A consumer toy brand wants a radio-controlled quadcopter that looks like a twin-finned fighter jet with wingtip missiles, made for it under contract. Its buyers are beginners aged 14 and up. They will fly it indoors and in still air outdoors, and will crash it often.

It must take off vertically, hold its height and flip at one button press. Lit rotor openings should show which way it points. It must notice a hand or wall on any of its four sides. On the floor it stands and rolls on wheels like an aeroplane.

Owners carry spare battery packs and change them by hand without tools. Packs are charged outside the craft. The brand supplies its own 2.4 GHz handset and charging lead.

The maker is a contract toy factory. It has plastics, foam, film, sheet-metal, printing, electronics and assembly departments, and the usual regional suppliers of castings, machined parts, textiles, motors, cells and hardware.

| Need | Target or limit |
|---|---|
| Yearly volume | 100,000 |
| Size, ready to fly | 350 long × 290 wide × 105 mm high |
| Flying mass with pack | 82 g |
| Supply | one lithium cell, 3.7 V |
| Power in hover | 22 W at most |
| Hover on one charge | 6 min, with a tenth of the charge left |
| Flip | on a full and on a half-used pack |
| Obstacle sensing | four sides, at 0.3 m |
| Blocked rotor | power cut within 0.25 s |
| Falls | ten from 1 m onto a hard floor, still flies |
| Use | 5 to 35 °C, dry |
| Charging lead's plug | keyed, two 1.5 mm pins at 3 mm pitch, for a 7.4 × 3.6 mm socket |
| Standards | EN 71-1, EN 62115 |

---

Positions are in millimetres from the middle of the four rotors: x across, y toward the tail, z up from the floor.

**What the brief loads**

1. **Lift governs everything.** At 82 g each rotor carries 20.5 g. My piece-by-piece estimate comes to about 94 g, so I size for 23.5 g each. A flip needs a good deal more than hover thrust.
2. **Falls govern the structure.** A 1 m fall brings 0.094 × 9.81 × 1 = 0.9 J. The outside should be soft, and the heavy parts should sit on one stiff piece.

**Fitting four rotors into a jet**

3. **The rotors stand in a diamond**, at y ±59 and x ±52, so neighbours are 79 mm apart. A square with the same spacing puts the front rotors at about (±39, −39). At x = 60 such a duct reaches y −60, but the swept wing starts at y −41, so the duct would break out of the leading edge. In the diamond the nose and tail ducts lie in the body, and the side ducts in the wing roots.
4. **55 mm propellers sit directly on the motor shafts.** Thrust goes with speed squared times diameter to the fourth power. A geared rotor at half the speed would need 78 mm. Its 82 mm duct has nearly twice the open area of my 59 mm one, and it adds gears and bearings. The direct drive leaves 2 mm from blade tip to duct.

**Motor and cell**

5. **Coreless motors, 8 × 20 mm.** I expect 38 g of lift at 30,000 rpm for 1.7 mN m. Hover then needs 30,000 × √(23.5/38) ≈ 24,000 rpm and about 1.1 mN m. At 0.785 mN m/A plus 0.08 A idling, that is 1.5 A against a rating of 1.8 A. Full throttle takes 2.25 A, above the rating, so it is for climbs and flips only. The motor's own bushes are the rotor's only bearings and also take the 0.37 N of thrust, so their wear is to be tested.
6. **One 550 mAh, 35C cell.** In hover the controller switches each motor on for an estimated 0.8 of the time. That draws 4 × 1.5 × 0.8 = 4.8 A, and lights and electronics make it about 5.2 A. Nine tenths of the charge lasts 0.495 / 5.2 × 60 = 5.7 min. A bigger cell would add weight to a craft that is already too heavy. With all motors at their 4 A limit the draw is 16.4 A, the cell can give 19 A, and the battery plug takes 15 A steadily and 30 A in bursts.

**Soft outside, stiff inside**

7. **The body is black EVA foam at 0.15 g/cm³, compression moulded.** It is cored from below to a wall of about 3.6 mm, which weighs 0.54 mg/mm². A 1 mm ABS shell weighs 1.05 mg/mm² and would crack or dent. The tool opens along the ducts, so the ducts and most pockets have draft.
8. **One ABS frame carries the motors, flight board, belly cover and sensor head.** ABS is stiff and takes contact cement well. Each arm is an inverted channel, 5.4 mm wide and 3.9 mm deep, that also hides the motor leads. Full thrust bends the channel by 0.37 N × 30 mm at the deck's edge, about 2 MPa. Just beyond it the flat 0.9 mm deck takes the load with the foam glued to it, and the fall test has to prove that spot. Two thin struts tie each pod to a ring glued under its duct. Eight screwed caps also squeeze the foam by 0.5 mm.
9. **The motors snap into split pods.** The bore is 7.7 mm at its foot for an 8 mm can. Four toes carry the can and two claws hold it down. Slits and vents let the sleeve spring and cool the can. At the 4 A limit the motor twists with 3.1 mN m. I estimate that a warm, relaxed pod still holds a little over 4, which is a thin margin.

**A pack that a thumb and finger can change**

10. **The cell travels in its own PP case, which pushes up into a belly well.** The flared mouth forgives 1.1 mm of bad aim, and ribs then guide the case with 0.2 mm of play a side. Two moulded latches catch by 0.8 mm, and foam cushions take up the slack. PP suits the latches because they flex at every change.
11. **The battery plug floats in a nest between frame and cover.** Its funnelled shroud centres it on the socket before the pins meet. Soft leads run on to the flight board, so the board stays free on its silicone grommets.

**Seeing over the cockpit**

12. **The infrared head stands on a neck.** Set straight on the spine at z 48, its windows would come at about z 54, level with the cockpit's top. The neck lifts them to z 69. Four lamps look outward, and one receiver looks up through the lid behind a light wall.

**Made in 100,000s**

- Injection moulded ABS: frame, retaining caps, legs, button. Injection moulded PP: propellers, wheels, belly cover, battery case, head. This volume pays for the tools. ABS walls are mostly 0.9 mm and PP walls 0.75 mm.
- Compression moulded foam: body and two fins. Thermoformed PET: canopy.
- Etched FR4: flight board and sensor board. Die-cut foam: barometer pad, cell pads, pack cushions.
- Bought: motors, cell, LED strips, connectors, switch, infrared parts, grommets, sleeves, axle pins and 20 tapping screws in two lengths.

**Leads**

- Each motor has two 0.8 mm leads, pinched by nibs 1.4 mm apart in the arm, to a 5 A plug.
- The light leads leave each duct through a notch in the foam and a slotted hole in the deck.
- The sensor lead folds into the neck, with enough slack to be plugged in before the head is lowered.

**Assembly and service**

1. Glue on the canopy and stick the light strips into the ducts.
2. Snap the motors into the frame, glue the frame into the foam from below, then fit the caps from above.
3. Fit the flight board and plug in motors and lights.
4. Close the sensor head, plug it in, and screw it on from below through holes in the flight board.
5. Nest the battery plug and close the belly cover. Its unevenly spaced screws let it seat one way only.
6. Fit wheels, legs and fins. Press on the propellers with each pod backed from below; moulded pips match blades to arms.
7. Push in the pack.

Four screws open the belly for board and plugs. Propellers pull off. The frame is glued in and isn't a service part.

**Check against the brief**

The model that follows still lacks the lighter foam and the low-throttle rotor cut-off asked for below, which hold up its release.

| Target | Verdict |
|---|---|
| 100,000 a year | met: moulded, formed and die-cut parts have their own tools, and the boards are etched |
| 350 × 290 × 105 mm | met: 311 × 256 × 92.5 mm |
| 82 g | missed: about 94 g, mainly dense foam and 19 g of motors. Body and fins weigh 28.7 g and must lose 12 g, so they need a lighter foam of at most 0.15 × 16.7 / 28.7 = 0.087 g/cm³, such as expanded polypropylene. Its toughness, gluing and moulding in 3.6 mm walls have to be worked out and tested |
| One 3.7 V cell | met |
| Takes off vertically | met by estimate: 4 × 38 = 152 g of lift for 94 g |
| Brand's 2.4 GHz handset | open: the flight board has a radio and a wire aerial, but the brand must still give the handset's protocol |
| Lit openings show which way it points | met: red marks the nose alone, and the tail and side ducts are blue. Red at both nose and tail would mark the long axis, but not which end leads |
| Holds its height | to be tested: the flight board carries a barometer |
| Stands and rolls on wheels | met: three free wheels, one under the nose at y −125 and two at (±41.5, 49), with the pack 9.2 mm off the floor |
| Pack changed without tools | to be tested: each latch needs an estimated 3.5 N |
| 22 W in hover | met by estimate: 5.2 A × 3.7 V = 19 W |
| 6 min with a tenth left | missed: 5.7 min. At 82 g a motor takes about 1.5 × 82 / 94 = 1.3 A, so the draw falls to 4 × 1.3 × 0.8 + 0.4 = 4.6 A and the time rises to 0.495 / 4.6 × 60 = 6.5 min. That is only 8% to spare on an estimated draw, so the hover has to be timed |
| Flip | to be tested: lift is 4 × 38 / 94 = 1.6 times the weight on a fresh pack, and I estimate 1.35 on a half-used one, which may be too little. At 82 g these become 1.85 and 1.55; if that still fails, motors and propellers must lift more |
| Sensing at 0.3 m | to be tested: one lamp faces each side |
| Blocked rotor | missed at low throttle: firmware cuts all motors after 0.1 s at 4 A. But a motor has about (1 − 30/45) × 3.7 / 2.25 = 0.55 Ω, so one jammed below about 0.6 throttle stays under 4 A and runs on. The firmware must also judge the current by the throttle, and the cut-off has to be tested |
| Ten falls | to be tested |
| 5 to 35 °C | to be tested: the pods' warm grip is the weak point |
| Charging lead | not yet shown: the pack's socket has the given outline and pitch, and two cut corners as its key. The brand has to confirm its plug's key and polarity |
| EN 71-1, EN 62115 | to be tested: the ducts shield the blade tips sideways, but a finger can still enter from above or below. Box and manual warn owners to keep fingers, hair and eyes clear of running rotors, and the tests include a dummy finger in a duct at full throttle. If that finger is damaged, the ducts need grilles, which the model lacks |

One trade-off remains. The pod vents bare about a third of each can to the rotor's wash, which cools it but leaves less sleeve to grip it. If a motor turns in its warm pod at 4 A, the pod must get more sleeve. The EVA foam is tough but heavy, and that costs both the mass and the flight-time target, so it can't stay.

design.py (build123d, millimetres) builds the pieces and their assembly, and ends with product, the parts list, where each made piece names the folder of its shop programs. Its other words: bodies: what moves as one, the first standing still; joins: how the copies of a body hold; joints: a tree, each at 0 in the pose drawn; after: joints that move first; holds_by: the pair that keeps a setting, or hand, or load; lifted: off the floor for this move; flexible: thin and springy; stops: copies that meet at the end of a range; followers: pushed along until they touch; rolls: how it runs on the floor; cables: drawn only; order: each copy with the way it comes from, and how far; show: about six seconds of the product at work; comes_out: pulls right out; along: threaded on before the wire is fixed; limbs: a latch, tab or flap that bends as part of its piece; yearly: how many are made in a year; spec: the ratings, loads, sizes and flows of such a product; drives: what moves each axis; balances: it walks, flies, swims or balances. Part 1 of 2:

FILE: design.py
"""Foam fighter-jet quadcopter: four ducted rotors in a diamond, lit ducts and an infrared obstacle head."""

import functools
import math

from build123d import *

# The nose points to -y and the left wing to +x. Airframe, frame, covers and battery case have the craft's own heights.

# ---- Rotor layout. At each duct, u runs from the rotor's axis toward the middle of the craft and v across it.
ROTOR_X, ROTOR_Y = 52, 59
ROTORS = {"nose": (0, -ROTOR_Y, 90), "left": (ROTOR_X, 0, 180), "tail": (0, ROTOR_Y, 270), "right": (-ROTOR_X, 0, 0)}  # x, y, heading of u
DUCTS = [Location((x, y, 0), (0, 0, turn)) for x, y, turn in ROTORS.values()]
DUCT_R = 29.5
HANDS = ["CW", "CCW", "CW", "CCW"]
PIPS, PIP_D, PIP_H, PIP_PITCH = {"CW": 1, "CCW": 2}, 1, 0.3, 2  # a propeller goes on the arm that has as many pips as its blades
WALL, THIN_WALL, INSIDE_R, DRAFT, FOAM_DRAFT = 0.9, 0.75, 0.3, 1, 2  # walls in ABS and in PP
SCREW_D, SCREW_SHORT, SCREW_LONG, PILOT_D, SCREW_HOLE_D, BOSS_D = 1.4, 5, 7, 1.1, 1.6, 3.1

# ---- Foam airframe
PARTING_Z, TAIL_Z, LAND = 32, 40, 1.5  # the chine is a land of twice LAND round the tool's parting
NOSE_CROWN = [(1, 0), (0.8, 0.45), (0.47, 0.84)]  # shares of the half width and of the rise
BODY_CROWN = [(1, 0), (0.68, 0.55), (0.35, 0.88)]
BODY_KEEL = [(1, 0), (0.72, 0.6), (0.37, 0.93)]
NOSE_ROWS = [  # y, half width, chine, top, bottom
    (-193, 1.5, 31.4, 33, 29.6), (-189, 3.4, 31.4, 34.2, 28.8), (-183, 5.6, 31.4, 36, 28), (-176, 7.5, 31.4, 38, 27.4),
    (-167, 9.4, 31.4, 40.2, 27), (-157, 11.2, 31.4, 42.2, 26.4), (-147, 13, 31.4, 44.4, 26), (-137, 15, 31.4, 48.2, 25.6),
    (-127, 16.8, 31.4, 51.6, 25.2), (-117, 18, 31.4, 53.6, 25.2), (-107, 19, 31.4, 54, 25.2), (-97, 19.8, 31.4, 52.6, 25.2),
    (-87, 20.4, 31.4, 50, 25.2), (-77, 21, 31.4, 47.4, 25.2)]
BODY_ROWS = [
    (-138, 13, 31.8, 34.6, 29), (-128, 20.5, 31.8, 36.6, 28), (-118, 28.3, 31.8, 38.6, 27.2), (-108, 35.2, 31.8, 40.6, 26.6),
    (-98, 37.8, 31.8, 42.4, 26.2), (-87, 39, 31.8, 44, 26), (-75, 40.2, 31.8, 45.2, 26), (-63, 41.5, 32, 46, 26),
    (-51, 44, 32.2, 46.8, 26.6), (-39, 50, 32.4, 47.4, 27.6), (-25, 53, 32.6, 47.8, 28.4), (-10, 53, 32.6, 48, 28.6),
    (5, 53, 32.6, 48, 28.6), (20, 53, 32.6, 48, 28.6), (35, 52, 32.8, 47.8, 28.6), (48, 49, 33.8, 47.4, 28.4),
    (60, 44, 36.4, 46.6, 28), (71, 39.5, 39.2, 45.6, 27.8), (81, 34, 40, 44.8, 28), (89, 24, 40, 44, 29.6), (94, 14, 40, 42.4, 35.4)]
WING_Z, WING_NOSE, WING_TAIL = 33, 11, 14  # height of the edge; lengths of the rounding at the leading and trailing edge
WING_ROWS = [(34, -62, 73, 39.5, 29.6), (86, -20, 56, 39.4, 29.8), (118, 5.5, 45.5, 36.8, 30.4)]  # x, leading and trailing edge, top, bottom
TAILPLANE = [(12, 72), (40, 58.5), (77, 91), (75, 111), (48, 118), (12, 91)]
TAIL_TOP, TAIL_BOTTOM = 42.6, 38.8
TAIL_ROOT = [(36, 56), (40.4, 58.4), (50.6, 67.6), (50.4, 68.6), (36, 73.2)]  # fills the step from wing to tailplane
MISSILE_X = 119.5
MISSILE_NOSE = [(0, -16), (2.4, -14.4), (4.8, -7), (5.8, 4)]  # radius, y
MISSILE_TAIL = [(5.8, 42), (4.8, 56), (0, 57)]
MISSILE_BANDS = (15, 29)
MISSILE_FIN = [(38, 4), (45, 10), (55, 11), (55.5, 4)]  # y, height over the axis
MISSILE_WINGLET = [(4, 39), (8, 44), (8.4, 54.5), (4, 54)]  # x from the axis, y
MISSILE_FIN_T = 3
NOZZLE_X, NOZZLE_R, NOZZLE_FROM, NOZZLE_TO = 7, 7.2, 80, 94
NOZZLE_PETALS, PETAL_ROWS = 12, [(93, 6.6), (100, 5), (101, 2)]  # y, radius
FAIRING_AT, FAIRING_D, FAIRING_Z = (42, -39.5), 13, 23.2
LINE_W, LINE_DEEP = 1, 0.5
PANEL_LINES = [  # on the left half
    [(0, -152), (10, -152)], [(0, -159), (3, -163), (0, -167)], [(0, -171), (3.5, -174), (6, -171), (9.5, -173)],  # nose
    [(16.6, -82), (18, -104), (18, -122), (17.2, -131)],  # foot of the cockpit
    [(20, -122), (27, -112), (26, -101)], [(20, -104.5), (33, -96), (33, -83)], [(27, -103), (29, -107), (37, -107)],  # strake
    [(20, -96), (23, -94), (22, -90), (28, -83), (41, -83)], [(28, -83), (25, -73)], [(32, -47), (32, -57)],
    [(7, -28), (7, -17), (24, -17), (24, -34), (15, -34)], [(10.5, -28), (10.5, -20), (21, -20), (21, -30), (14, -30)],  # spine
    [(14, -23), (16, -26), (18, -23)], [(0, -20), (4, -20)], [(0, -25), (4, -25)], [(24, -17), (25, -8)], [(24, -34), (25, -45)],
    [(24, 8), (11, 8), (11, 33)], [(23, 14), (23, 42)], [(35, -23), (35, -36)],
    [(46, -34), (46, -47)], [(54, -41), (66, -29)], [(78, -18), (111, 9)],  # wing
    [(44, 59.5), (101, 42), (111, 33)], [(64, 53.4), (64, 41), (99, 29), (99, 42.6)],
    [(44, 69), (71, 93), (69.6, 107.4), (49, 113), (34, 101.6)]]  # tailplane
FOAM_PLAY = 0.25  # round the frame
BAY_W, BAY_L = 45, 59  # the shallow pocket for the deck
BAY_TOP = 43
# Pockets underneath, by their outline on the left half, core the EVA out to an even wall
FOAM_WALL = 3.6
WING_HOLLOW = [(74, 28), (84, 15), (87, 6.5), (96, 6.5), (96, -2.5), (110.5, 9), (110.5, 40), (49.5, 61), (49.5, 42.5), (58, 41), (59.5, 35)]
NOSE_HOLLOWS = [[(3, -178), (9.5, -141), (11, -133.6)], [(7.4, -116.4), (7.4, -130), (14, -130), (18, -123), (25.5, -116.4), (33, -104), (35.5, -78), (30.5, -78), (21, -88), (10, -93.5)]]
MISSILE_HOLLOW_W, MISSILE_HOLLOW_L, MISSILE_HOLLOW_Y = 5, 35, 18.5
WEB_HOLLOWS, WEB_HOLLOW_W = [[(16, -20.7), (27.6, -30.9)], [(16, 20.7), (32, 34.8)]], 9.8  # between the ducts

# ---- Fins and canopy
FIN_X, FIN_Z, FIN_CANT = 37, 43, 28.5
FIN_ROWS = [(0, 29.5, 90, 4.8), (45.5, 47, 69.5, 4), (48.5, 49.5, 67.5, 3.8), (49.5, 52, 65, 2.6)]  # height, leading and trailing edge, thickness
FIN_EDGE, FIN_BEVEL = 2, 3
FIN_LINES = [[(56.5, 41), (61.5, 19), (66, 14), (73, 14)], [(63.5, 45), (82, 3.5)], [(51, 43), (37, 3.5)]]  # y, height
TAB_Y, TAB_L, TAB_T, TAB_DEEP = 54, 24, 3.6, 8
CANOPY_FRONT, CANOPY_SLOPE, CANOPY_L, CANOPY_T, GLUE = (0, -147.5, 39.6), 9, 47, 0.25, 0.03

# ---- Frame
DECK_Z, DECK_TOP = 29.6, 30.5
DECK_W, DECK_L, DECK_R = 44, 58, 4
RING_IN, RING_OUT = 30.3, 31.8
TRAY_W, TRAY_L, TRAY_R, ROOF_Z, ROOF_TOP = 34, 47, 5, 39.6, 40.5
TRAY_NOTCH_Z = 31.5
TRAY_NOTCHES = [(40, 12, 0, -22.7), (40, 12, 0, 22.7), (16, 8, 0, -16.2), (12, 14, 15.2, -2), (12, 14, -15.2, -2)]  # width, length, x, y
GATE_POST_AT, GATE_POST_D = (0, 8.6), 3.2  # the sprue is cut off on it
POD_D, POD_Z, POD_TOP, POD_BOTTOM = 10.4, 23.5, 33.6, 11.4
POD_BORE, POD_SEAT, POD_SEAT_D, POD_SEAT_GAP = 7.7, 1, 6.4, 3.8  # a split sleeve, drawn relaxed: the 8 mm can spreads its fingers, and its rim stands on four toes
POD_GRIPS, POD_GRIP_Z, POD_GRIP_R, POD_CRUSH = (55, 125, 235, 305), 29.5, 2, 0.15  # four bumps on the upper fingers keep the can upright and from turning
POD_RIBS, POD_RIB_R, POD_WINDOW_W, POD_WINDOW_Z = (50, 135, 225, 310), 6.2, 2.6, 26
POD_SLIT, POD_VENT_W, POD_VENT_Z = 1.6, 4.2, 19.4  # slits, windows and vents bare a third of the can to the rotor's wash
CLAW_W, CLAW_SLOT, CLAW_ROOT, CLAW_CATCH, CLAW_BORE = 2.4, 1.2, 24.6, 0.55, 7.95  # two claws hook over the can's shoulder
ARM_W, ARM_CHANNEL, ARM_DEEP, ARM_KNEE, ARM_END, ARM_PIP_U = 5.4, 3.3, 3, 29, 32, 26.5
TRAP_U, TRAP_GAP = 17, 1.4  # two nibs in the channel pinch the motor's leads
STRUTS, STRUT_H, STRUT_KNEE = (135, 225), 1.8, 13
STUDS = [(s * x, y, lift) for s in (1, -1) for x, y, lift in ((90, 0, 0), (52, -35, 0), (52, 35, 0), (32, -41.5, 2))]  # x, y, lift above STUD_Z
STUD_D, STUD_H, STUD_RIM, STUD_Z, STUD_BORE = 6, 2.6, 1.1, 38.4, 3
STUD_RECESS_D, STUD_SQUEEZE, STUD_SOCKET, STUD_FLOOR, POST_CORE_D, LUG_D = 6.6, 0.5, 0.5, 1.4, 1.5, 4
LIGHT_HOLE_AT, LIGHT_HOLE_D, LIGHT_SLIT = (33, 5.5), 2.6, 1.2  # u, v; the leads go in sideways through the slit
COVER_SCREWS = [(s * (DECK_W / 2 - DECK_R), y) for s in (1, -1) for y in (25, -22.5)]  # uneven, so that the cover seats one way only

# ---- Motors, propellers, lights
MOTOR_D, MOTOR_L, SHAFT_D, SHAFT_OUT = 8, 20, 1, 5  # coreless motor 8 x 20
MOTOR_Z = POD_BOTTOM + POD_SEAT + MOTOR_L
HUB_D, HUB_Z, HUB_H, HUB_BORE = 4.4, 33.7, 6.3, 0.95  # stock bore for a 1 mm shaft
HUB_BORE_DEEP = MOTOR_Z + SHAFT_OUT - HUB_Z  # the hub stops on the shaft's end
BLADE_Z, BLADE_T, BLADE_CAMBER, BLADE_PIP_R = 2.9, 0.9, 0.06, 12  # the camber is a share of the chord
BLADE_FOIL = [(0.04, 0.55), (0.15, 0.9), (0.35, 1), (0.65, 0.95), (0.85, 0.82), (1, 0.35)]  # shares of chord and thickness: a round nose, a wall that fills, a bevelled trailing edge
BLADE_ROWS = [(1, 2.8, 0.4), (5, 5, 0.48), (9, 7.4, 0.44), (14, 8.4, 0.29), (19, 7.8, 0.21), (23, 6.4, 0.17), (26, 4.2, 0.15), (27.5, 1.8, 0.14)]  # radius, chord, slope
STRIP_R, STRIP_T, STRIP_Z, STRIP_W, STRIP_SEAT_TOP, LIGHTS = 30.7, 0.3, 30.8, 5, 36, 8
STRIP_GAP_AT, STRIP_GAP = 10, 6  # degrees from u; degrees

# ---- Landing gear
LEGS = [(0, -125), (41.5, 49), (-41.5, 49)]
WHEEL_D, WHEEL_W, WHEEL_BORE, WHEEL_HOLES, WHEEL_HOLE_D, WHEEL_HOLE_R = 11, 2.6, 1.7, 5, 2, 3.05
PIN_D, PIN_L, PIN_HOLE, KNURL_D, KNURL_L = 1.5, 6, 1.5, 1.6, 1.3  # knurled pin
LEG_W, LEG_L, LEG_FOOT, LEG_Z, LEG_PEG, FORK_GAP, FORK_R = 6.6, 8.6, 12.2, 21, 6, 3.1, 2.4
LEG_WALL, LEG_BOSS_W, LEG_BOSS_L, NOSE_SOCKET_TOP = 1.2, 14.4, 16.4, 47

# ---- Flight board and what stands on it
BOARD_W, BOARD_L, BOARD_R, BOARD_T, BOARD_Z = 30, 44, 3.5, 0.8, 34
BOARD_HOLES, BOARD_HOLE_D = [(s * 11.8, t * 13.5) for s in (1, -1) for t in (1, -1)], 2.6
GROMMET_D, GROMMET_LIP, SLEEVE_D, SLEEVE_BORE, SLEEVE_FLANGE_D, SLEEVE_FLANGE_T = 4, 0.6, 2, 1.5, 4.2, 0.25
SOCKET_U, SOCKET_V, SOCKET_PITCH, SOCKET_D, SOCKET_H, SOCKET_WALL, SOCKET_FLOOR, PLUG_OUT, TAIL_HOLE_D = 41, 7, 1.25, 3.2, 4.7, 0.45, 1.1, 1, 0.5  # lights and head
MOTOR_SOCKET_U, MOTOR_PITCH, MOTOR_SOCKET_W, MOTOR_SOCKET_L, MOTOR_SOCKET_H, MOTOR_SOCKET_WALL, MOTOR_PLUG_H = 44.5, 2.2, 7, 5.4, 2, 0.7, 2.4
POWER_PADS, POWER_PAD_PITCH, POWER_HOLE_D = (-6.2, 11.2), 3.2, 1.5  # the battery plug's two leads are soldered in here
PLUG_GRIP = 0.02  # friction lock, a side
SWITCH_W, SWITCH_L, SWITCH_BODY_H, SWITCH_H, SWITCH_TRAVEL = 4.2, 3.2, 1.8, 2.5, 0.25
BUTTON_AT, BUTTON_D, BUTTON_Z, BUTTON_GAP = (8, -19.3), 6, 19.6, 0.5  # the gap takes up the tolerances; the collar stops the finger
BUTTON_TRAVEL = BUTTON_GAP + SWITCH_TRAVEL
BAROMETER_AT, PAD_W, PAD_T = (6, 12), 5, 5
AERIAL_AT = (-13.4, -10)

# ---- Belly cover and battery pack
FLOOR_Z, FLOOR_TOP, COLLAR_Z, PILOT_H = 23.2, 24, 20.5, 1.2
FLOOR_WINDOWS = [(26, 19.6, 0, 3.25), (12.4, 6.4, 6.8, 22.6)]  # width, length, x, y; the pack closes them
WELL_Z, WELL_FLARE, WELL_PLAY, WELL_OPEN = 13.7, 1.1, 0.2, (-8.5, 23)  # between these two y the well's sides are open to the fingers
GUIDE_X, GUIDE_YS, GUIDE_RAMP = 9, (-10.5, 24.5), 3  # ribs that lead the pack from the flared mouth to its play
PACK_W, PACK_L, PACK_Y, PACK_R, PACK_Z, PACK_CHAMFER = 28, 40.6, 6.5, 1.6, 9.2, 0.25
PACK_PLAY = 0.35  # the overtravel that lets the latches click; the cushions take it up
PACK_RIM = FLOOR_Z - PACK_PLAY
LID_TOP, LID_PLAY, LID_TAB_X, LID_TAB_W, LID_CATCH = 21.8, 0.05, 7.5, 5, 0.45  # one tab lies right behind the socket
LID_COLLAR_H = 0.9  # round the socket, it carries the pull of unplugging to that tab
LID_Z = LID_TOP - THIN_WALL
PARTITION_Y, PARTITION_NOTCH_X, PARTITION_NOTCH_W, PARTITION_NOTCH_Z = 20.8, 7, 4, 11
CELL_W, CELL_L, CELL_T, CELL_Y = 25, 32, 9, 3.7  # 0.6 free all round
CELL_PAD_W, CELL_PAD_T = 14, 1.5  # the cell floats between two soft pads, and has 2.1 of height to swell into
CELL_Z = (PACK_Z + THIN_WALL + LID_Z - CELL_T) / 2
CUSHION_W, CUSHION_L, CUSHION_T, CUSHION_SPAN, CUSHION_SEAT, CUSHION_GRIP = 10, 4, 4, 26, 24.8, 0.2  # squeezed by a quarter, they keep the barbs on their sills
LATCH_X, LATCH_T, LATCH_ROOT, LATCH_TIP, LATCH_Z, LATCH_ROOT_T = 15.8, 1.9, 20.4, 2, 12, 2
BARB_L, BARB_Z, BARB_OUT, BARB_CATCH, STRIKE_T, STRIKE_Z = 2.5, 19.4, 1, 0.8, 1.9, 17.6
BARB_Y = LATCH_TIP + BARB_L / 2
CUSHIONS = [(0, BARB_Y + side * CUSHION_SPAN / 2) for side in (1, -1)]
GRIP_L, GRIP_OUT, GRIP_RIBS, GRIP_PITCH = 8, 2, 3, 2.2
LATCH_OPEN = 4.8  # degrees
# Keyed battery connector, 3 mm pitch with 1.5 mm pins: the socket sits in the pack, the shrouded plug floats between deck and cover
POWER_X, POWER_Y, POWER_PITCH, POWER_PIN_D, POWER_W, POWER_D, POWER_KEY = -7.5, 23.2, 3, 1.5, 7.4, 3.6, 1.1
POWER_BOTTOM, POWER_TOP, POWER_FLANGE, SHROUD, POWER_FLOAT, NEST_Z = 18.5, 26.5, 1, 0.8, 0.25, 26.6

# ---- Obstacle head
HEAD_Y, HEAD_W, HEAD_R, HEAD_Z, HEAD_SEAM, HEAD_TOP = -2, 31.6, 3.6, 63, 69, 76
NECK_W, NECK_R = 17, 2
NECK_SCREW_Y, LEAD_HOLE = 5.2, (12, 6)
NECK_KEY_AT, BOARD_KEY_AT, KEY_D, KEY_PLAY = (5, 5.6), (-9.8, 9.8), 1.6, 0.2  # two pins let head and sensor board seat one way only
DRIVER_HOLES, DRIVER_HOLE_D = [(0, HEAD_Y + side * NECK_SCREW_Y) for side in (1, -1)], 3.2  # the neck's screws go in through the flight board
WINDOW_D, EYE_D = 3.6, 5.6
RECEIVER_D, RECEIVER_L, RECEIVER_OUT, RECEIVER_PITCH, LIGHT_WALL_BORE = 5, 7.6, 1.6, 2, 6.4
HEAD_SCREWS = [(9.8, 9.8), (-9.8, -9.8)]
SENSOR_W, SENSOR_T, SENSOR_Z = 24.6, 0.6, 65
EMITTER_R, EMITTER_PADS, LEG_PITCH, LEG_HOLE_D, SENSOR_LEAD_Y, SENSOR_LEAD_PITCH = 10, 8.7, 2.54, 0.9, 5.6, 2


# ---- Shapes that several pieces use
def lean(height, draft=DRAFT):
    return abs(height) * math.tan(math.radians(draft))


def slab(w, l, r, z0, z1, at=(0, 0), draft=DRAFT):
    """A rounded block, w x l at z0, that narrows by its draft toward z1."""
    with BuildPart() as block:
        for z, inset in ((z0, 0), (z1, lean(z1 - z0, draft))):
            with BuildSketch(Plane((*at, z))):
                RectangleRounded(w - 2 * inset, l - 2 * inset, max(r - inset, 0.1))
        loft(ruled=True)
    return block.part


def pocket(w, l, r, z0, z1, at=(0, 0), draft=DRAFT):
    """A slab that is rounded at z1, to hollow a moulding."""
    with BuildPart() as core:
        add(slab(w, l, r, z0, z1, at, draft))
        fillet(core.edges().group_by(Axis.Z)[-1 if z1 > z0 else 0], INSIDE_R)
    return core.part


def peg(d, z0, z1, at=(0, 0), draft=DRAFT):
    """A round post, d across at z0, that narrows by its draft toward z1."""
    base = Plane((*at, z0), (1, 0, 0), (0, 0, 1 if z1 > z0 else -1))
    if not draft:
        return Solid.make_cylinder(d / 2, abs(z1 - z0), base)
    return Solid.make_cone(d / 2, d / 2 - lean(z1 - z0, draft), abs(z1 - z0), base)


def brick(x0, x1, y0, y1, z0, z1):
    return Solid.make_box(abs(x1 - x0), abs(y1 - y0), abs(z1 - z0), Plane((min(x0, x1), min(y0, y1), min(z0, z1))))


def strokes(lines, width):
    """Round-ended strokes along the lines, as one sketch."""
    with BuildSketch() as drawn:
        for line in lines:
            for a, b in zip(line, line[1:]):
                with Locations(((a[0] + b[0]) / 2, (a[1] + b[1]) / 2)):
                    SlotCenterToCenter(math.dist(a, b), width, rotation=math.degrees(math.atan2(b[1] - a[1], b[0] - a[0])))
    return drawn.sketch


def both_sides(lines):
    return lines + [[(-x, y) for x, y in line] for line in lines]


def at_duct(duct, u, v, z=0):
    return tuple((duct * Location((u, v, z))).position)


# ---- Airframe
def hull_section(y, half, chine, top, bottom, crown, keel, skin=0):
    land = min(LAND, (top - chine) / 2)

    def arch(z0, z1, shape):
        side = [((half + skin) * u, z0 + (z1 - z0) * v) for u, v in shape]
        points = side + [(0, z1)] + [(-x, z) for x, z in reversed(side)]
        return Edge.make_spline([Vector(x, y, z) for x, z in points], parameters=list(range(len(points))))

    sides = [Edge.make_line((x, y, chine - land), (x, y, chine + land)) for x in (half + skin, -half - skin)]
    return Wire([arch(chine + land, top + skin, crown), sides[1], arch(chine - land, bottom, keel), sides[0]])


def nose(skin=0):
    """Radome and cockpit, grown by skin."""
    return Solid.make_loft([hull_section(*row, NOSE_CROWN, NOSE_CROWN, skin) for row in NOSE_ROWS])


def wing():
    with BuildPart() as panel:
        for x, lead, trail, top, bottom in WING_ROWS:
            with BuildSketch(Plane.YZ.offset(x)):
                with BuildLine():
                    Polyline((lead, WING_Z + LAND), (lead, WING_Z - LAND), (lead + 4, bottom), (trail - 6, bottom), (trail, WING_Z - LAND), (trail, WING_Z + LAND))
                    TangentArc((trail - WING_TAIL, top), (trail, WING_Z + LAND), tangent=(1, 0))
                    Line((trail - WING_TAIL, top), (lead + WING_NOSE, top))
                    TangentArc((lead + WING_NOSE, top), (lead, WING_Z + LAND), tangent=(-1, 0))
                make_face()
        loft(ruled=True)
    return panel.part


def tailplane():
    with BuildPart() as panel:
        with BuildSketch(Plane.XY.offset(TAIL_BOTTOM)) as plan:
            Polygon(*TAILPLANE, align=None)
            fillet(plan.vertices().filter_by(lambda corner: corner.Y > 85 and corner.X > 40), 4)
        extrude(amount=TAIL_TOP - TAIL_BOTTOM)
        chamfer(panel.edges().group_by(Axis.Z)[-1], 1.5)
        chamfer(panel.edges().group_by(Axis.Z)[0], 0.5)
        with BuildSketch(Plane.XY.offset(WING_Z + 0.5)):
            Polygon(*TAIL_ROOT, align=None)
        extrude(amount=TAIL_BOTTOM - WING_Z + 0.3)
    return panel.part


def missile():
    radius = MISSILE_NOSE[-1][0]
    bands = [(radius - deep, y + side * LINE_W / (2 + 2 * bool(deep))) for y in MISSILE_BANDS for side, deep in ((-1, 0), (-1, LINE_DEEP), (1, LINE_DEEP), (1, 0))]
    with BuildPart() as store:
        with BuildSketch(Plane.XZ.rotated((-90, 0, 0))):
            with BuildLine():
                Spline(*MISSILE_NOSE, tangents=((1, 0), (0, 1)))
                Polyline(MISSILE_NOSE[-1], *bands, *MISSILE_TAIL, MISSILE_NOSE[0])
            make_face()
        revolve(axis=Axis.Y)
        with BuildSketch(Plane.YZ):
            Polygon(*MISSILE_FIN, *[(y, -z) for y, z in reversed(MISSILE_FIN)], align=None)
        upright = extrude(amount=MISSILE_FIN_T, both=True, mode=Mode.PRIVATE)
        with BuildSketch(Plane.XZ):
            reach = MISSILE_FIN[2][1] + 1
            edge, root = MISSILE_FIN_T / 2, MISSILE_FIN_T / 2 + lean(reach, FOAM_DRAFT)
            Polygon((edge, reach), (-edge, reach), (-root, 0), (-edge, -reach), (edge, -reach), (root, 0), align=None)
        add(upright & extrude(amount=60, both=True, mode=Mode.PRIVATE))
        with BuildSketch():
            Polygon(*MISSILE_WINGLET, align=None)
        extrude(amount=MISSILE_FIN_T / 2, both=True)
    return store.part.moved(Location((MISSILE_X, 0, PARTING_Z)))


def nozzle():
    with BuildPart() as pipe:
        with BuildSketch():
            Polygon((0, NOZZLE_FROM), (NOZZLE_R, NOZZLE_FROM), (NOZZLE_R, NOZZLE_TO), (0, NOZZLE_TO + 2), align=None)
        revolve(axis=Axis.Y)
        for y, radius in PETAL_ROWS:
            with BuildSketch(Plane.XZ.offset(-y)):
                RegularPolygon(radius, NOZZLE_PETALS)
        loft(ruled=True)
    return pipe.part.moved(Location((NOZZLE_X, 0, TAIL_Z)))


def fin_section(height, lead, trail, thick):
    """A level cut through the left fin."""
    x, edge = height * math.tan(math.radians(FIN_CANT)), FIN_EDGE / 2
    side = [(edge, lead), (thick / 2, lead + FIN_BEVEL), (thick / 2, trail - FIN_BEVEL), (edge, trail)]
    return Wire.make_polygon([(x + dx, y, height) for dx, y in side] + [(x - dx, y, height) for dx, y in reversed(side)])


def plinth():
    """The seat of the left fin."""
    _, lead, trail, thick = FIN_ROWS[0]
    top, foot = fin_section(0, lead - 0.3, trail + 4, thick + 1.2), fin_section(0, lead - 1.3, trail + 5, thick + 5)
    return Solid.make_loft([foot.moved(Location((FIN_X, 0, TAIL_Z - 1.4))), top.moved(Location((FIN_X, 0, FIN_Z)))], ruled=True)


@functools.cache
def fuselage():
    with BuildPart() as hull:
        add(Solid.make_loft([hull_section(*row, BODY_CROWN, BODY_KEEL) for row in BODY_ROWS]))
        add(nose())
    return hull.part


@functools.cache
def skin():
    """The outer shape of the airframe, before ducts and pockets."""
    with BuildPart() as foam:
        add(fuselage())
        for part in (wing(), tailplane(), missile(), nozzle(), plinth(), peg(FAIRING_D + 1, PARTING_Z - 1, FAIRING_Z, FAIRING_AT, 8)):
            add(part)
            add(part.mirror(Plane.YZ))
        for at in LEGS:
            add(slab(LEG_BOSS_W, LEG_BOSS_L, 4, PARTING_Z - 1.5, LEG_Z, at, 4))
    return foam.part


def hollow(outline, under, ceilings):
    """A lightening pocket, as high as the lowest of its ceilings."""
    with BuildPart() as void:
        with BuildSketch(Plane.XY.offset(under)) as plan:
            Polygon(*outline, align=None)
            fillet(plan.vertices(), 1.5)
        extrude(amount=31, taper=1.5)
        for ceiling in ceilings:
            add(ceiling, mode=Mode.INTERSECT)
    return void.part


def missile_hollow(x, under):
    """A slot with a rounded roof."""
    with BuildPart() as void:
        add(slab(MISSILE_HOLLOW_W, MISSILE_HOLLOW_L, 2.2, under, PARTING_Z + 2, (x, MISSILE_HOLLOW_Y), 1.5))
        fillet(void.edges().group_by(Axis.Z)[-1], 1.8)
    return void.part


def stud_lugs(width):
    """The lugs that reach from the duct rings to the retainers."""
    lines = []
    for x, y, _ in STUDS:
        cx, cy, _ = min(ROTORS.values(), key=lambda rotor: math.dist(rotor[:2], (x, y)))
        share = (RING_IN + LUG_D / 2 + 0.5) / math.dist((cx, cy), (x, y))
        lines.append([(cx + (x - cx) * share, cy + (y - cy) * share), (x, y)])
    return strokes(lines, width)


def light_notch():
    """Lets a strip's leads out of its duct."""
    u, v = LIGHT_HOLE_AT
    return slab(8, 5, 1, DECK_TOP - 0.5, STRIP_SEAT_TOP - 0.4, (u, v), FOAM_DRAFT)


@functools.cache
def make_airframe():
    under = LEG_Z - 1
    with BuildPart() as airframe:
        add(skin())
        # Panel lines, which follow the upper surface at an even depth
        lines = extrude(strokes(both_sides(PANEL_LINES), LINE_W).moved(Location((0, 0, PARTING_Z))), amount=25, dir=(0, 0, 1), mode=Mode.PRIVATE)
        add(lines - skin().moved(Location((0, 0, -LINE_DEEP))), mode=Mode.SUBTRACT)
        # Ducts: the bore from above; the seats of light strip and frame ring from below
        ring_seat = RING_OUT + 2 * FOAM_PLAY
        with BuildSketch(Plane.XZ) as bore:
            Polygon((0, under), (ring_seat + lean(DECK_TOP - under, FOAM_DRAFT), under), (ring_seat, DECK_TOP), (STRIP_R + 0.1, DECK_TOP), (STRIP_R, STRIP_SEAT_TOP),
                    (DUCT_R, STRIP_SEAT_TOP), (DUCT_R + lean(25, 1.5), STRIP_SEAT_TOP + 25), (0, STRIP_SEAT_TOP + 25), align=None)
        duct = revolve(axis=Axis.Z, mode=Mode.PRIVATE)
        with Locations(*DUCTS):
            add(duct, mode=Mode.SUBTRACT)
            add(light_notch(), mode=Mode.SUBTRACT)
        # Room for the frame
        add(slab(BAY_W + 0.8, BAY_L + 0.8, DECK_R + 1, under, DECK_TOP, draft=FOAM_DRAFT), mode=Mode.SUBTRACT)
        add(slab(TRAY_W + 1, TRAY_L + 1, TRAY_R + 0.5, DECK_TOP - 1, BAY_TOP, draft=1.5), mode=Mode.SUBTRACT)
        add(slab(NECK_W + 0.4, NECK_W + 0.4, NECK_R + 0.2, HEAD_Z - 8, BAY_TOP - 0.5, (0, HEAD_Y), 1.5), mode=Mode.SUBTRACT)
        extrude(stud_lugs(LUG_D + 1.6).moved(Location((0, 0, DECK_TOP))), amount=DECK_TOP - FAIRING_Z + 1, dir=(0, 0, -1), mode=Mode.SUBTRACT)
        # Holes and recesses of the retainers
        seats = [((x, y), STUD_Z + lift + STUD_SQUEEZE) for x, y, lift in STUDS]
        add([peg(BOSS_D + 0.6, DECK_TOP - 0.5, seat + 0.5, at, 1.5) for at, seat in seats], mode=Mode.SUBTRACT)
        add([peg(STUD_RECESS_D + lean(12, 10), seat + 6, seat, at, 10) for at, seat in seats], mode=Mode.SUBTRACT)
        # Sockets of fins and legs
        add([slab(TAB_T + 0.15, TAB_L + 0.15, 0.5, FIN_Z + 0.5, FIN_Z - TAB_DEEP - 0.3, (side * FIN_X, TAB_Y), 1.5) for side in (1, -1)], mode=Mode.SUBTRACT)
        tops = [NOSE_SOCKET_TOP] + 2 * [LEG_Z + LEG_PEG + 0.3]
        add([slab(LEG_W + 0.15, LEG_L + 0.15, 1.6, LEG_Z - 0.5, top, at, 1.5) for at, top in zip(LEGS, tops)], mode=Mode.SUBTRACT)
        # Pockets whose ceilings follow the upper surface
        in_wing = hollow(WING_HOLLOW, under, [wing().moved(Location((0, 0, -FOAM_WALL)))])
        add([in_wing, in_wing.mirror(Plane.YZ)], mode=Mode.SUBTRACT)
        add([missile_hollow(side * MISSILE_X, under) for side in (1, -1)], mode=Mode.SUBTRACT)
        add([peg(FAIRING_D - 2 * FOAM_WALL, under, WING_Z + 2.5, (side * FAIRING_AT[0], FAIRING_AT[1]), 1.5) for side in (1, -1)], mode=Mode.SUBTRACT)
        ceilings = [fuselage().moved(Location((side * FOAM_WALL / 2, 0, -FOAM_WALL))) for side in (1, -1)]
        for half in NOSE_HOLLOWS:
            add(hollow(half + [(-x, y) for x, y in reversed(half)], under, ceilings), mode=Mode.SUBTRACT)
        for line in both_sides(WEB_HOLLOWS):
            extrude(strokes([line], WEB_HOLLOW_W + 6).moved(Location((0, 0, DECK_TOP))), amount=3, dir=(0, 0, -1), mode=Mode.SUBTRACT)
            web = extrude(strokes([line], WEB_HOLLOW_W).moved(Location((0, 0, DECK_Z))), amount=20, dir=(0, 0, 1), taper=1.5, mode=Mode.PRIVATE)
            add(web & ceilings[0] & ceilings[1], mode=Mode.SUBTRACT)
    return airframe.part


@functools.cache
def make_left_fin():
    blade = Solid.make_loft([fin_section(*row) for row in FIN_ROWS], ruled=True)
    cant = math.radians(FIN_CANT)
    middle = Plane((0, 0, 0), (0, 1, 0), (math.cos(cant), 0, -math.sin(cant)))
    lines = middle * strokes([[(y, height / math.cos(cant)) for y, height in line] for line in FIN_LINES], LINE_W)
    with BuildPart() as fin:
        add(blade)
        for side in (1, -1):
            grooves = extrude(lines, amount=6, dir=(side, 0, 0), mode=Mode.PRIVATE)
            add(grooves - blade.moved(Location((-side * 0.4, 0, 0))), mode=Mode.SUBTRACT)
        add(slab(TAB_T, TAB_L, 1.2, 0, -TAB_DEEP, (0, TAB_Y), 1.5))
    return fin.part


def make_right_fin():
    with BuildPart() as fin:
        add(make_left_fin().mirror(Plane.YZ))
    return fin.part


CANOPY_PLACE = Location(CANOPY_FRONT, (CANOPY_SLOPE, 0, 0))


def canopy_form(skin):
    """The cockpit's hump, seen from the canopy's trim plane."""
    return nose(skin).transform_shape(Plane(CANOPY_PLACE).forward_transform)


def make_canopy():
    with BuildPart() as canopy:
        add(canopy_form(GLUE + CANOPY_T))
        add(brick(-30, 30, 0, CANOPY_L, 0, 30), mode=Mode.INTERSECT)  # square-trimmed rear end
        add(canopy_form(GLUE), mode=Mode.SUBTRACT)
    return canopy.part


# ---- Frame
def arm_band(above, below, width, start=POD_D / 2 - 0.7):
    """A band along an arm, from above to below the middle of its web: level at the deck, then curving down to the pod."""
    level = (DECK_Z + DECK_TOP) / 2
    with BuildPart() as band:
        with BuildSketch(Plane.XZ):
            with BuildLine():
                for dz in (above, below):
                    TangentArc((ARM_KNEE, level + dz), (POD_D / 2 + 1, POD_Z + dz), tangent=(-1, 0))
                    Line((POD_D / 2 + 1, POD_Z + dz), (start, POD_Z + dz))
                Line((start, POD_Z + above), (start, POD_Z + below))
                Polyline((ARM_KNEE, level + above), (ARM_END, level + above), (ARM_END, level + below), (ARM_KNEE, level + below))
            make_face()
        extrude(amount=width / 2, both=True)
    return band.part


def claw_band():
    """Runs up between the toes to the claws, so that the tool can form both."""
    return slab(2 * POD_D, POD_SEAT_GAP, 0.1, POD_BOTTOM - 1, MOTOR_Z + 0.2, draft=1.5)


def claw_relief():
    """The motor's room under the claws, drafted downward."""
    return claw_band() & peg(CLAW_BORE, MOTOR_Z + 0.5, POD_BOTTOM - 2, draft=-0.55)


def pod_bore():
    """The motor's room over the toes, drafted upward."""
    with BuildPart() as bore:
        add(peg(POD_BORE, MOTOR_Z - MOTOR_L, POD_TOP + 1, draft=-0.55))
        add(claw_band(), mode=Mode.SUBTRACT)
        for turn in POD_GRIPS:
            with Locations(Rotation(0, 0, turn) * Location((MOTOR_D / 2 - POD_CRUSH + POD_GRIP_R, 0, POD_GRIP_Z))):
                Sphere(POD_GRIP_R, mode=Mode.SUBTRACT)
    return bore.part


def pod():
    """One motor pod with its arm, struts and ring."""
    web = (DECK_TOP - DECK_Z) / 2
    with BuildPart() as unit:
        add([peg(POD_D, POD_Z, POD_TOP, draft=0.55), peg(POD_D, POD_Z, POD_BOTTOM, draft=1.3)])
        fillet(unit.edges().group_by(Axis.Z)[-1], 0.3)
        for turn in POD_RIBS:
            for end in (POD_TOP - 2.5, POD_BOTTOM + 3):
                add(slab(2, WALL + 0.2, 0.3, POD_Z, end, (POD_RIB_R - 1, 0), 0.6).rotate(Axis.Z, turn))
        arm = arm_band(web, -web - ARM_DEEP, 2 * ARM_W, 3) & slab(100, ARM_W, 0.5, DECK_TOP, POD_BOTTOM, draft=0.6)
        channel = arm_band(-web, -web - ARM_DEEP - 1, 2 * ARM_W, 2) & slab(100, ARM_CHANNEL, 0.5, DECK_TOP, POD_BOTTOM, draft=-0.6)  # carries the motor's leads
        nibs = [brick(TRAP_U - 0.5, TRAP_U + 0.5, side * TRAP_GAP / 2, side * ARM_W, POD_BOTTOM, DECK_TOP) for side in (1, -1)]
        add(arm - (channel - nibs))
        for turn in STRUTS:
            with BuildSketch(Plane.XZ.rotated((0, 0, turn))):
                Polygon((POD_D / 2, POD_Z - STRUT_H / 2), (STRUT_KNEE, POD_Z - STRUT_H / 2), (RING_IN + 0.2, DECK_TOP - STRUT_H), (RING_OUT - 0.4, DECK_Z), (RING_OUT - 0.4, DECK_TOP),
                        (RING_IN + 0.2, DECK_TOP), (STRUT_KNEE, POD_Z + STRUT_H / 2), (POD_D / 2, POD_Z + STRUT_H / 2), align=None)
            extrude(amount=WALL / 2, both=True)
        with BuildSketch(Plane.XY.offset(DECK_Z)):
            Circle(RING_OUT)
            Circle(RING_IN, mode=Mode.SUBTRACT)
        extrude(amount=DECK_TOP - DECK_Z)
        # The motor goes in from above, past two claws, and stands on the toes
        bore = CLAW_BORE / 2
        lead_in = Solid.make_cone(bore, bore + 0.6, 1.2, Plane((0, 0, POD_TOP - 0.7)))
        add([pod_bore(), lead_in, claw_relief(), peg(POD_SEAT_D, POD_BOTTOM - 1, POD_Z, draft=0)], mode=Mode.SUBTRACT)
        with BuildSketch(Plane.XZ):
            tip, under = MOTOR_D / 2 - CLAW_CATCH, MOTOR_Z + 0.05
            Polygon((tip, under), (bore + 0.45, under), (bore + 0.45, POD_TOP), (bore + 0.15, POD_TOP), (tip, under + 0.3), align=None)
        add(revolve(axis=Axis.Z, mode=Mode.PRIVATE) & brick(-POD_D, POD_D, -CLAW_W / 2 - 0.3, CLAW_W / 2 + 0.3, MOTOR_Z, POD_TOP))
        add([slab(POD_D + 1, CLAW_SLOT + 0.1, 0.3, POD_TOP + 0.5, CLAW_ROOT, (0, side * (CLAW_W + CLAW_SLOT) / 2), 0.6) for side in (1, -1)], mode=Mode.SUBTRACT)
        # Windows and vents; one slit runs right through, lets the sleeve spring and the leads slip in
        add(slab(POD_WINDOW_W, POD_D + 2, 0.3, POD_TOP + 0.5, POD_WINDOW_Z), mode=Mode.SUBTRACT)
        add(slab(POD_SLIT + 0.3, POD_D + 2, 0.3, POD_BOTTOM - 0.5, POD_VENT_Z), mode=Mode.SUBTRACT)
        add(slab(POD_D + 2, POD_VENT_W, 0.3, POD_BOTTOM - 0.5, POD_VENT_Z), mode=Mode.SUBTRACT)
        add([slab(POD_SLIT, POD_D / 2, 0.3, POD_Z, end, (0, POD_D / 2 - 1), -0.6) for end in (POD_TOP, POD_BOTTOM)], mode=Mode.SUBTRACT)
    return unit.part


def tray_notches():
    return [slab(w, l, 2, ROOF_TOP + 0.1, TRAY_NOTCH_Z, at) for w, l, *at in TRAY_NOTCHES]


def post_cores():
    return [peg(POST_CORE_D + 0.1, DECK_Z, STUD_Z + lift - SCREW_SHORT + 1, (x, y), 0.55) for x, y, lift in STUDS]


@functools.cache
def make_frame():
    with BuildPart() as frame:
        with BuildSketch(Plane.XY.offset(DECK_Z)):
            RectangleRounded(DECK_W, DECK_L, DECK_R)
            add(stud_lugs(LUG_D))
        extrude(amount=DECK_TOP - DECK_Z)
        with Locations(*DUCTS):
            add(pod())
        add([peg(PIP_D, DECK_TOP - 0.6, DECK_TOP + PIP_H, (ARM_PIP_U - k * PIP_PITCH, 0), 5).moved(duct) for duct, hand in zip(DUCTS, HANDS) for k in range(PIPS[hand])])
        # The tray, open downward
        add(slab(TRAY_W + 0.04, TRAY_L + 0.04, TRAY_R, DECK_Z, ROOF_TOP))
        add(pocket(TRAY_W - 2 * WALL, TRAY_L - 2 * WALL, TRAY_R - WALL, DECK_Z, ROOF_Z), mode=Mode.SUBTRACT)
        add(tray_notches(), mode=Mode.SUBTRACT)
        # Two ribs stiffen the roof and locate the head's neck
        add([slab(TRAY_W - 2, WALL + 0.1, 0.3, ROOF_TOP, BAY_TOP - 0.5, (0, HEAD_Y + side * (NECK_W / 2 + 0.3))) for side in (1, -1)])
        add([peg(GATE_POST_D, ROOF_TOP, BAY_TOP - 0.5, GATE_POST_AT), peg(KEY_D, ROOF_TOP, BAY_TOP - 0.5, (NECK_KEY_AT[0], HEAD_Y + NECK_KEY_AT[1]), 3)])
        # Three ribs under the deck make a nest for the battery plug
        across, behind = (size / 2 + SHROUD + POWER_FLOAT + 0.6 for size in (POWER_W, POWER_D))
        add([slab(1.2, POWER_D, 0.3, DECK_Z, NEST_Z, (POWER_X + side * across, POWER_Y + 1.3), 4) for side in (1, -1)])
        add(slab(POWER_W - 2, 1.2, 0.3, DECK_Z, NEST_Z, (POWER_X, POWER_Y + behind), 4))
        # Bosses for board and cover, posts for the retainers, and their holes
        board_seat = BOARD_Z + BOARD_T + GROMMET_LIP
        posts = [((x, y), STUD_Z + STUD_SOCKET + lift) for x, y, lift in STUDS]
        add([peg(BOSS_D + 0.15, ROOF_Z, board_seat, at) for at in BOARD_HOLES] + [peg(BOSS_D + 0.15, DECK_Z, FLOOR_TOP, at) for at in COVER_SCREWS])
        add([peg(BOSS_D + 0.15, DECK_TOP, top, at, 0.55) for at, top in posts])
        add([peg(PILOT_D + 0.05, board_seat, ROOF_TOP, at, 0.55) for at in BOARD_HOLES] + [peg(PILOT_D + 0.05, FLOOR_TOP, DECK_TOP, at, 0.55) for at in COVER_SCREWS], mode=Mode.SUBTRACT)
        add([peg(PILOT_D + 0.05, top, DECK_TOP, at, 0.55) for at, top in posts], mode=Mode.SUBTRACT)
        add(post_cores(), mode=Mode.SUBTRACT)
        with Locations(*DUCTS):
            u, v = LIGHT_HOLE_AT
            add(peg(LIGHT_HOLE_D, DECK_Z, DECK_TOP, (u, v), 0) + brick(DUCT_R - 1, u, v - LIGHT_SLIT / 2, v + LIGHT_SLIT / 2, DECK_Z, DECK_TOP), mode=Mode.SUBTRACT)
        with BuildSketch(Plane((0, HEAD_Y, ROOF_Z))):
            RectangleRounded(*LEAD_HOLE, 1)
            with GridLocations(0, 2 * NECK_SCREW_Y, 1, 2):
                Circle(SCREW_HOLE_D / 2)
        extrude(amount=WALL, mode=Mode.SUBTRACT)
    return frame.part


def make_retainer():
    """A domed cap that sits on a post of the frame and squeezes the foam. Its screw goes through it from above."""
    socket, bore, hole = BOSS_D / 2 + 0.1, STUD_BORE / 2, SCREW_HOLE_D / 2
    with BuildPart() as retainer:
        with BuildSketch(Plane.XZ):
            with BuildLine():
                Polyline((bore + 0.4, STUD_H), (bore + 0.05, STUD_H), (bore, STUD_FLOOR), (hole, STUD_FLOOR), (hole, STUD_SOCKET), (socket, STUD_SOCKET), (socket + 0.3, 0),
                         (STUD_D / 2, 0), (STUD_D / 2 - lean(STUD_RIM), STUD_RIM))
                RadiusArc((bore + 0.4, STUD_H), (STUD_D / 2 - lean(STUD_RIM), STUD_RIM), 1.7)
            make_face()
        revolve(axis=Axis.Z)
    return retainer.part


# ---- Propellers
def camber_point(chord, slope, share):
    """y and z on a blade's middle line, that share of the chord behind its leading edge."""
    y = (0.5 - share) * chord
    return y, BLADE_Z + slope * y + 4 * BLADE_CAMBER * chord * share * (1 - share)


def blade_section(radius, chord, slope):
    def point(share, thick):
        y, z = camber_point(chord, slope, share)
        return Vector(radius, y, z + thick * BLADE_T / 2)

    upper, lower = ([point(0, 0)] + [point(share, side * thick) for share, thick in BLADE_FOIL] for side in (1, -1))
    knots = [0] + [math.sqrt(share) for share, _ in BLADE_FOIL]
    faces = [Edge.make_spline(points, parameters=knots) for points in (upper, lower)]
    return Wire([faces[0], Edge.make_line(upper[-1], lower[-1]), faces[1]])


def propeller(pips):
    """Anticlockwise, with that many pips on each blade."""
    with BuildPart() as rotor:
        with BuildSketch(Plane.XZ):
            with BuildLine():
                Polyline((0, HUB_H), (0, HUB_BORE_DEEP), (HUB_BORE / 2, HUB_BORE_DEEP), (HUB_BORE / 2, 0.3), (HUB_BORE / 2 + 0.3, 0), (HUB_D / 2 - 0.15, 0),
                         (HUB_D / 2, BLADE_Z - 1.4), (HUB_D / 2, BLADE_Z + 1.5))
                RadiusArc((HUB_D / 2, BLADE_Z + 1.5), (0.6, HUB_H), -2)
                Line((0.6, HUB_H), (0, HUB_H))
            make_face()
        revolve(axis=Axis.Z)
        with PolarLocations(0, 2):
            add(Solid.make_loft([blade_section(*row) for row in BLADE_ROWS]))
            for k in range(pips):
                add(peg(PIP_D, BLADE_Z + 0.3, BLADE_Z + BLADE_T + PIP_H, (BLADE_PIP_R + k * PIP_PITCH, 0), 5))
    return rotor.part


def make_propeller_ccw():
    return propeller(PIPS["CCW"])


def make_propeller_cw():
    with BuildPart() as rotor:
        add(propeller(PIPS["CW"]).mirror(Plane.XZ))
    return rotor.part


# ---- Landing gear
def make_leg():
    axle, half = WHEEL_D / 2, PIN_L / 2
    with BuildPart() as leg:
        add(slab(LEG_W, LEG_L, 1.6, LEG_Z, LEG_Z + LEG_PEG, draft=1.5))
        add(slab(LEG_W + 2, LEG_L + 2, 2, LEG_Z, LEG_Z - 1))
        add(slab(LEG_W, LEG_L, 1.6, LEG_Z - 1, LEG_FOOT))
        add(pocket(LEG_W - 2 * LEG_WALL, LEG_L - 2 * LEG_WALL, 0.6, LEG_Z + LEG_PEG, LEG_FOOT + 1.1, draft=0.5), mode=Mode.SUBTRACT)
        with BuildSketch(Plane.YZ):
            with BuildLine():
                Polyline((-FORK_R, axle), (-FORK_R - 0.3, LEG_FOOT), (FORK_R + 0.3, LEG_FOOT), (FORK_R, axle))
                ThreePointArc((FORK_R, axle), (0, axle - FORK_R), (-FORK_R, axle))
            make_face()
            with Locations((0, axle)):
                Circle(PIN_HOLE / 2, mode=Mode.SUBTRACT)
        cheeks = extrude(amount=half + 1, both=True, mode=Mode.PRIVATE)
        for side in (1, -1):
            add(cheeks & slab(half - FORK_GAP / 2 + 0.1, 8, 0.2, LEG_FOOT, 2, (side * (half + FORK_GAP / 2) / 2, 0), 0.6))
    return leg.part


def make_wheel():
    with BuildPart() as wheel:
        Cylinder(WHEEL_D / 2, WHEEL_W)
        fillet(wheel.edges().filter_by(GeomType.CIRCLE), 0.7)
        Hole(WHEEL_BORE / 2)
        with PolarLocations(WHEEL_HOLE_R, WHEEL_HOLES, 30):
            Hole(WHEEL_HOLE_D / 2)
    return wheel.part


# ---- Belly cover, button and battery case
def pack_outline(grow, z0, z1, draft=0.5):
    """The battery pack's outline, grown by grow."""
    return slab(PACK_W + 2 * grow, PACK_L + 2 * grow, PACK_R + grow, z0, z1, (0, PACK_Y), draft)


def guide_rib():
    """Stands off a wall of the well toward -x; the pack's side lies at x = 0."""
    with BuildPart() as rib:
        with BuildSketch(Plane.XZ):
            Polygon((WELL_FLARE + 0.05, WELL_Z), (WELL_FLARE + 0.3, WELL_Z), (WELL_FLARE + 0.3, FLOOR_Z), (WELL_PLAY, FLOOR_Z), (WELL_PLAY + 0.06, WELL_Z + GUIDE_RAMP), align=None)
        extrude(amount=1, both=True)
        add(slab(10, THIN_WALL + 0.15, 0.1, FLOOR_Z, WELL_Z, draft=0.5), mode=Mode.INTERSECT)
    return rib.part


STRIKE_X = LATCH_X + LATCH_T + BARB_OUT - BARB_CATCH + STRIKE_T / 2


def latch_windows():
    """The barbs catch on the sills of these."""
    return [slab(STRIKE_T + 0.8, BARB_L + 1.2, 0.2, FLOOR_TOP + 0.5, BARB_Z, (side * STRIKE_X, BARB_Y)) for side in (1, -1)]


def arm_notches():
    return [slab(4, ARM_W + 0.5, 0.2, DECK_Z + 0.5, DECK_Z - ARM_DEEP - 0.15, (ROTOR_X - DECK_W / 2, 0)).moved(duct) for duct in DUCTS]

def make_belly_cover():
    with BuildPart() as cover:
        add(slab(DECK_W, DECK_L, DECK_R, DECK_Z, FLOOR_Z))
        fillet(cover.edges().group_by(Axis.Z)[0], 0.6)
        add(pocket(DECK_W - 2 * THIN_WALL - 0.1, DECK_L - 2 * THIN_WALL - 0.1, DECK_R - THIN_WALL, DECK_Z, FLOOR_TOP), mode=Mode.SUBTRACT)
        # The well: a cup round each end of the pack, with guide ribs, and a strike for each latch
        cups = pack_outline(WELL_FLARE + THIN_WALL + 0.1, FLOOR_TOP - 0.2, WELL_Z)
        add(cups - slab(2 * DECK_W, WELL_OPEN[1] - WELL_OPEN[0], 1, FLOOR_Z, WELL_Z - 1, (0, sum(WELL_OPEN) / 2), -1))
        add(slab(BUTTON_D + 2.2, BUTTON_D + 3, 3, FLOOR_Z, COLLAR_Z, (BUTTON_AT[0], BUTTON_AT[1] + 0.4)))
        add(pack_outline(WELL_FLARE, WELL_Z, FLOOR_Z), mode=Mode.SUBTRACT)
        ends = [Location((x, PACK_Y + side * PACK_L / 2, 0), (0, 0, side * 90)) for x in (GUIDE_X, -GUIDE_X) for side in (1, -1)]
        sides = [Location((side * PACK_W / 2, y, 0), (0, 0, 90 - side * 90)) for y in GUIDE_YS for side in (1, -1)]
        with Locations(*ends, *sides):
            add(guide_rib())
        add([slab(STRIKE_T + 0.1, BARB_L + 3.6, 0.2, FLOOR_Z, STRIKE_Z, (side * STRIKE_X, BARB_Y), 0.5) for side in (1, -1)])
        add(peg(BUTTON_D + 0.45, COLLAR_Z, FLOOR_TOP, BUTTON_AT), mode=Mode.SUBTRACT)
        add(latch_windows() + arm_notches(), mode=Mode.SUBTRACT)
        # Pockets grip the cushions
        for at in CUSHIONS:
            add(slab(CUSHION_W + 2 * THIN_WALL - 0.2, CUSHION_L + 2 * THIN_WALL - 0.2, 1.6, FLOOR_TOP, CUSHION_SEAT + THIN_WALL, at))
            add(slab(CUSHION_W - 2 * CUSHION_GRIP, CUSHION_L - 2 * CUSHION_GRIP, 0.8, FLOOR_Z, CUSHION_SEAT, at), mode=Mode.SUBTRACT)
        # Collars pilot the cover on the frame's bosses
        for at in COVER_SCREWS[::3]:
            add(peg(BOSS_D + 2, FLOOR_TOP, FLOOR_TOP + PILOT_H, at, 3))
            add(peg(BOSS_D + 0.05, FLOOR_TOP, FLOOR_TOP + PILOT_H, at, -12), mode=Mode.SUBTRACT)
        with BuildSketch(Plane.XY.offset(FLOOR_Z)):
            with Locations(*COVER_SCREWS):
                Circle(SCREW_HOLE_D / 2)
            for width, length, *at in FLOOR_WINDOWS:
                with Locations(tuple(at)):
                    RectangleRounded(width, length, 2)
        extrude(amount=FLOOR_TOP - FLOOR_Z, mode=Mode.SUBTRACT)
        room = 2 * (SHROUD + POWER_FLOAT)
        add(slab(POWER_W + room, POWER_D + room, 0.3, FLOOR_Z, FLOOR_TOP, (POWER_X, POWER_Y), -20), mode=Mode.SUBTRACT)
    return cover.part


def make_button():
    radius, tip = BUTTON_D / 2, BOARD_Z - SWITCH_H - BUTTON_GAP
    with BuildPart() as button:
        with BuildSketch(Plane.XZ):
            Polygon((0, BUTTON_Z), (radius - 0.5, BUTTON_Z), (radius - 0.1, BUTTON_Z + 0.4), (radius, FLOOR_TOP), (radius + 0.9, FLOOR_TOP), (radius + 0.9, FLOOR_TOP + WALL),
                    (radius - WALL, FLOOR_TOP + WALL), (radius - WALL - 0.1, BUTTON_Z + 1), (1.15, BUTTON_Z + 1), (1, tip), (0, tip), align=None)
        revolve(axis=Axis.Z)
    return button.part


def latch():
    """The left latch: an arm along the case, with a barb whose ramp leads past the strike and a ribbed grip below it."""
    face = LATCH_X + LATCH_T
    with BuildPart() as arm:
        for end, bottom in ((LATCH_ROOT + LATCH_ROOT_T, LATCH_Z), (LATCH_TIP + GRIP_L, PACK_Z)):
            add(slab(LATCH_T, end - LATCH_TIP, 0.2, PACK_RIM, bottom, (LATCH_X + LATCH_T / 2, (end + LATCH_TIP) / 2), 0.5))
        wall = PACK_W / 2 - 0.5
        add(slab(face - wall, LATCH_ROOT_T, 0.2, PACK_RIM, LATCH_Z, ((face + wall) / 2, LATCH_ROOT + LATCH_ROOT_T / 2), 0.5))
        with BuildSketch(Plane.XZ.offset(-LATCH_TIP - 0.2)):
            Polygon((face - 0.2, BARB_Z), (face + BARB_OUT, BARB_Z), (face + BARB_OUT, BARB_Z + 0.6), (face, PACK_RIM), (face - 0.2, PACK_RIM), align=None)
        extrude(amount=0.2 - BARB_L)
        for z in (PACK_Z + k * GRIP_PITCH for k in range(GRIP_RIBS)):
            with BuildSketch(Plane.XZ.offset(-LATCH_TIP - 0.4)):
                Polygon((face - 0.3, z), (face + GRIP_OUT, z), (face + GRIP_OUT, z + THIN_WALL), (face - 0.3, z + THIN_WALL + 0.3), align=None)
            extrude(amount=0.8 - GRIP_L)
    return arm.part


def lid_slots(end):
    """Through the tray's front (-1) or rear (1) wall, for the lid's tabs."""
    wall = PACK_Y + end * PACK_L / 2
    return [brick(x - LID_TAB_W / 2 - 0.2, x + LID_TAB_W / 2 + 0.2, wall - end * (THIN_WALL + 0.1), wall + end, LID_Z, LID_TOP + 0.05) for x in (LID_TAB_X, -LID_TAB_X)]


def power_outline(grow=0):
    """The battery socket's section; two cut corners are its key."""
    half, deep, key = POWER_W / 2 + grow, POWER_D / 2 + grow, POWER_KEY + 0.6 * grow
    with BuildSketch() as outline:
        Polygon((-half, -deep), (half - key, -deep), (half, key - deep), (half, deep - key), (half - key, deep), (-half, deep), align=None)
    return outline.sketch


def make_battery_tray():
    floor, inside = PACK_Z + THIN_WALL, PACK_Y + PACK_L / 2 - THIN_WALL
    with BuildPart() as tray:
        add(pack_outline(0, PACK_RIM, PACK_Z))
        chamfer(tray.edges().group_by(Axis.Z)[-1], PACK_CHAMFER)
        add(latch())
        add(latch().mirror(Plane.YZ))
        add(pocket(PACK_W - 2 * THIN_WALL, PACK_L - 2 * THIN_WALL, PACK_R - THIN_WALL, PACK_RIM, floor, (0, PACK_Y), 0.5), mode=Mode.SUBTRACT)
        # The partition shields the cell from the socket, carries the lid and backs the latches' roots
        partition = slab(PACK_W - 1, THIN_WALL + 0.16, 0.1, floor, LID_Z, (0, PARTITION_Y), 0.5)
        add(partition - slab(PARTITION_NOTCH_W, 4, 0.2, LID_Z, PARTITION_NOTCH_Z, (PARTITION_NOTCH_X, PARTITION_Y)))
        # Two ribs carry the socket and leave a lane for its leads
        for y in (PARTITION_Y + 0.6, inside - 0.6):
            add(slab(THIN_WALL + 0.15, 1.8, 0.1, floor, POWER_BOTTOM, (POWER_X, y), 0.5))
        add(lid_slots(-1) + lid_slots(1), mode=Mode.SUBTRACT)
    return tray.part


def make_battery_lid():
    """A flat plate, sunk in the tray: its four tabs snap into the end walls, and nothing stands over the cell."""
    edge, tip = PACK_L / 2 - THIN_WALL - LID_PLAY, PACK_L / 2 - THIN_WALL + LID_CATCH
    with BuildPart() as lid:
        add(pack_outline(-THIN_WALL - LID_PLAY, LID_TOP, LID_Z, 5))
        for x in (LID_TAB_X, -LID_TAB_X):
            with BuildSketch(Plane((x, PACK_Y, 0), (0, 1, 0), (1, 0, 0))):
                ramp = [(edge + 0.1, LID_Z), (tip, LID_TOP - 0.25), (tip, LID_TOP)]
                Polygon(*ramp, *[(-y, z) for y, z in reversed(ramp)], align=None)
            extrude(amount=LID_TAB_W / 2, both=True)
        add(slab(POWER_W + 2 * THIN_WALL + 0.4, POWER_D + 2 * THIN_WALL + 0.2, 0.5, LID_TOP, LID_TOP + LID_COLLAR_H, (POWER_X, POWER_Y)))
        extrude(power_outline(0.05).moved(Location((POWER_X, POWER_Y, LID_Z))), amount=THIN_WALL + LID_COLLAR_H, dir=(0, 0, 1), mode=Mode.SUBTRACT)
    return lid.part


# ---- Obstacle head
def head_windows():
    return [Solid.make_cylinder(WINDOW_D / 2, 3, Plane((HEAD_W / 2 - 2, 0, HEAD_SEAM), z_dir=(1, 0, 0))).rotate(Axis.Z, turn) for turn in range(0, 360, 90)]
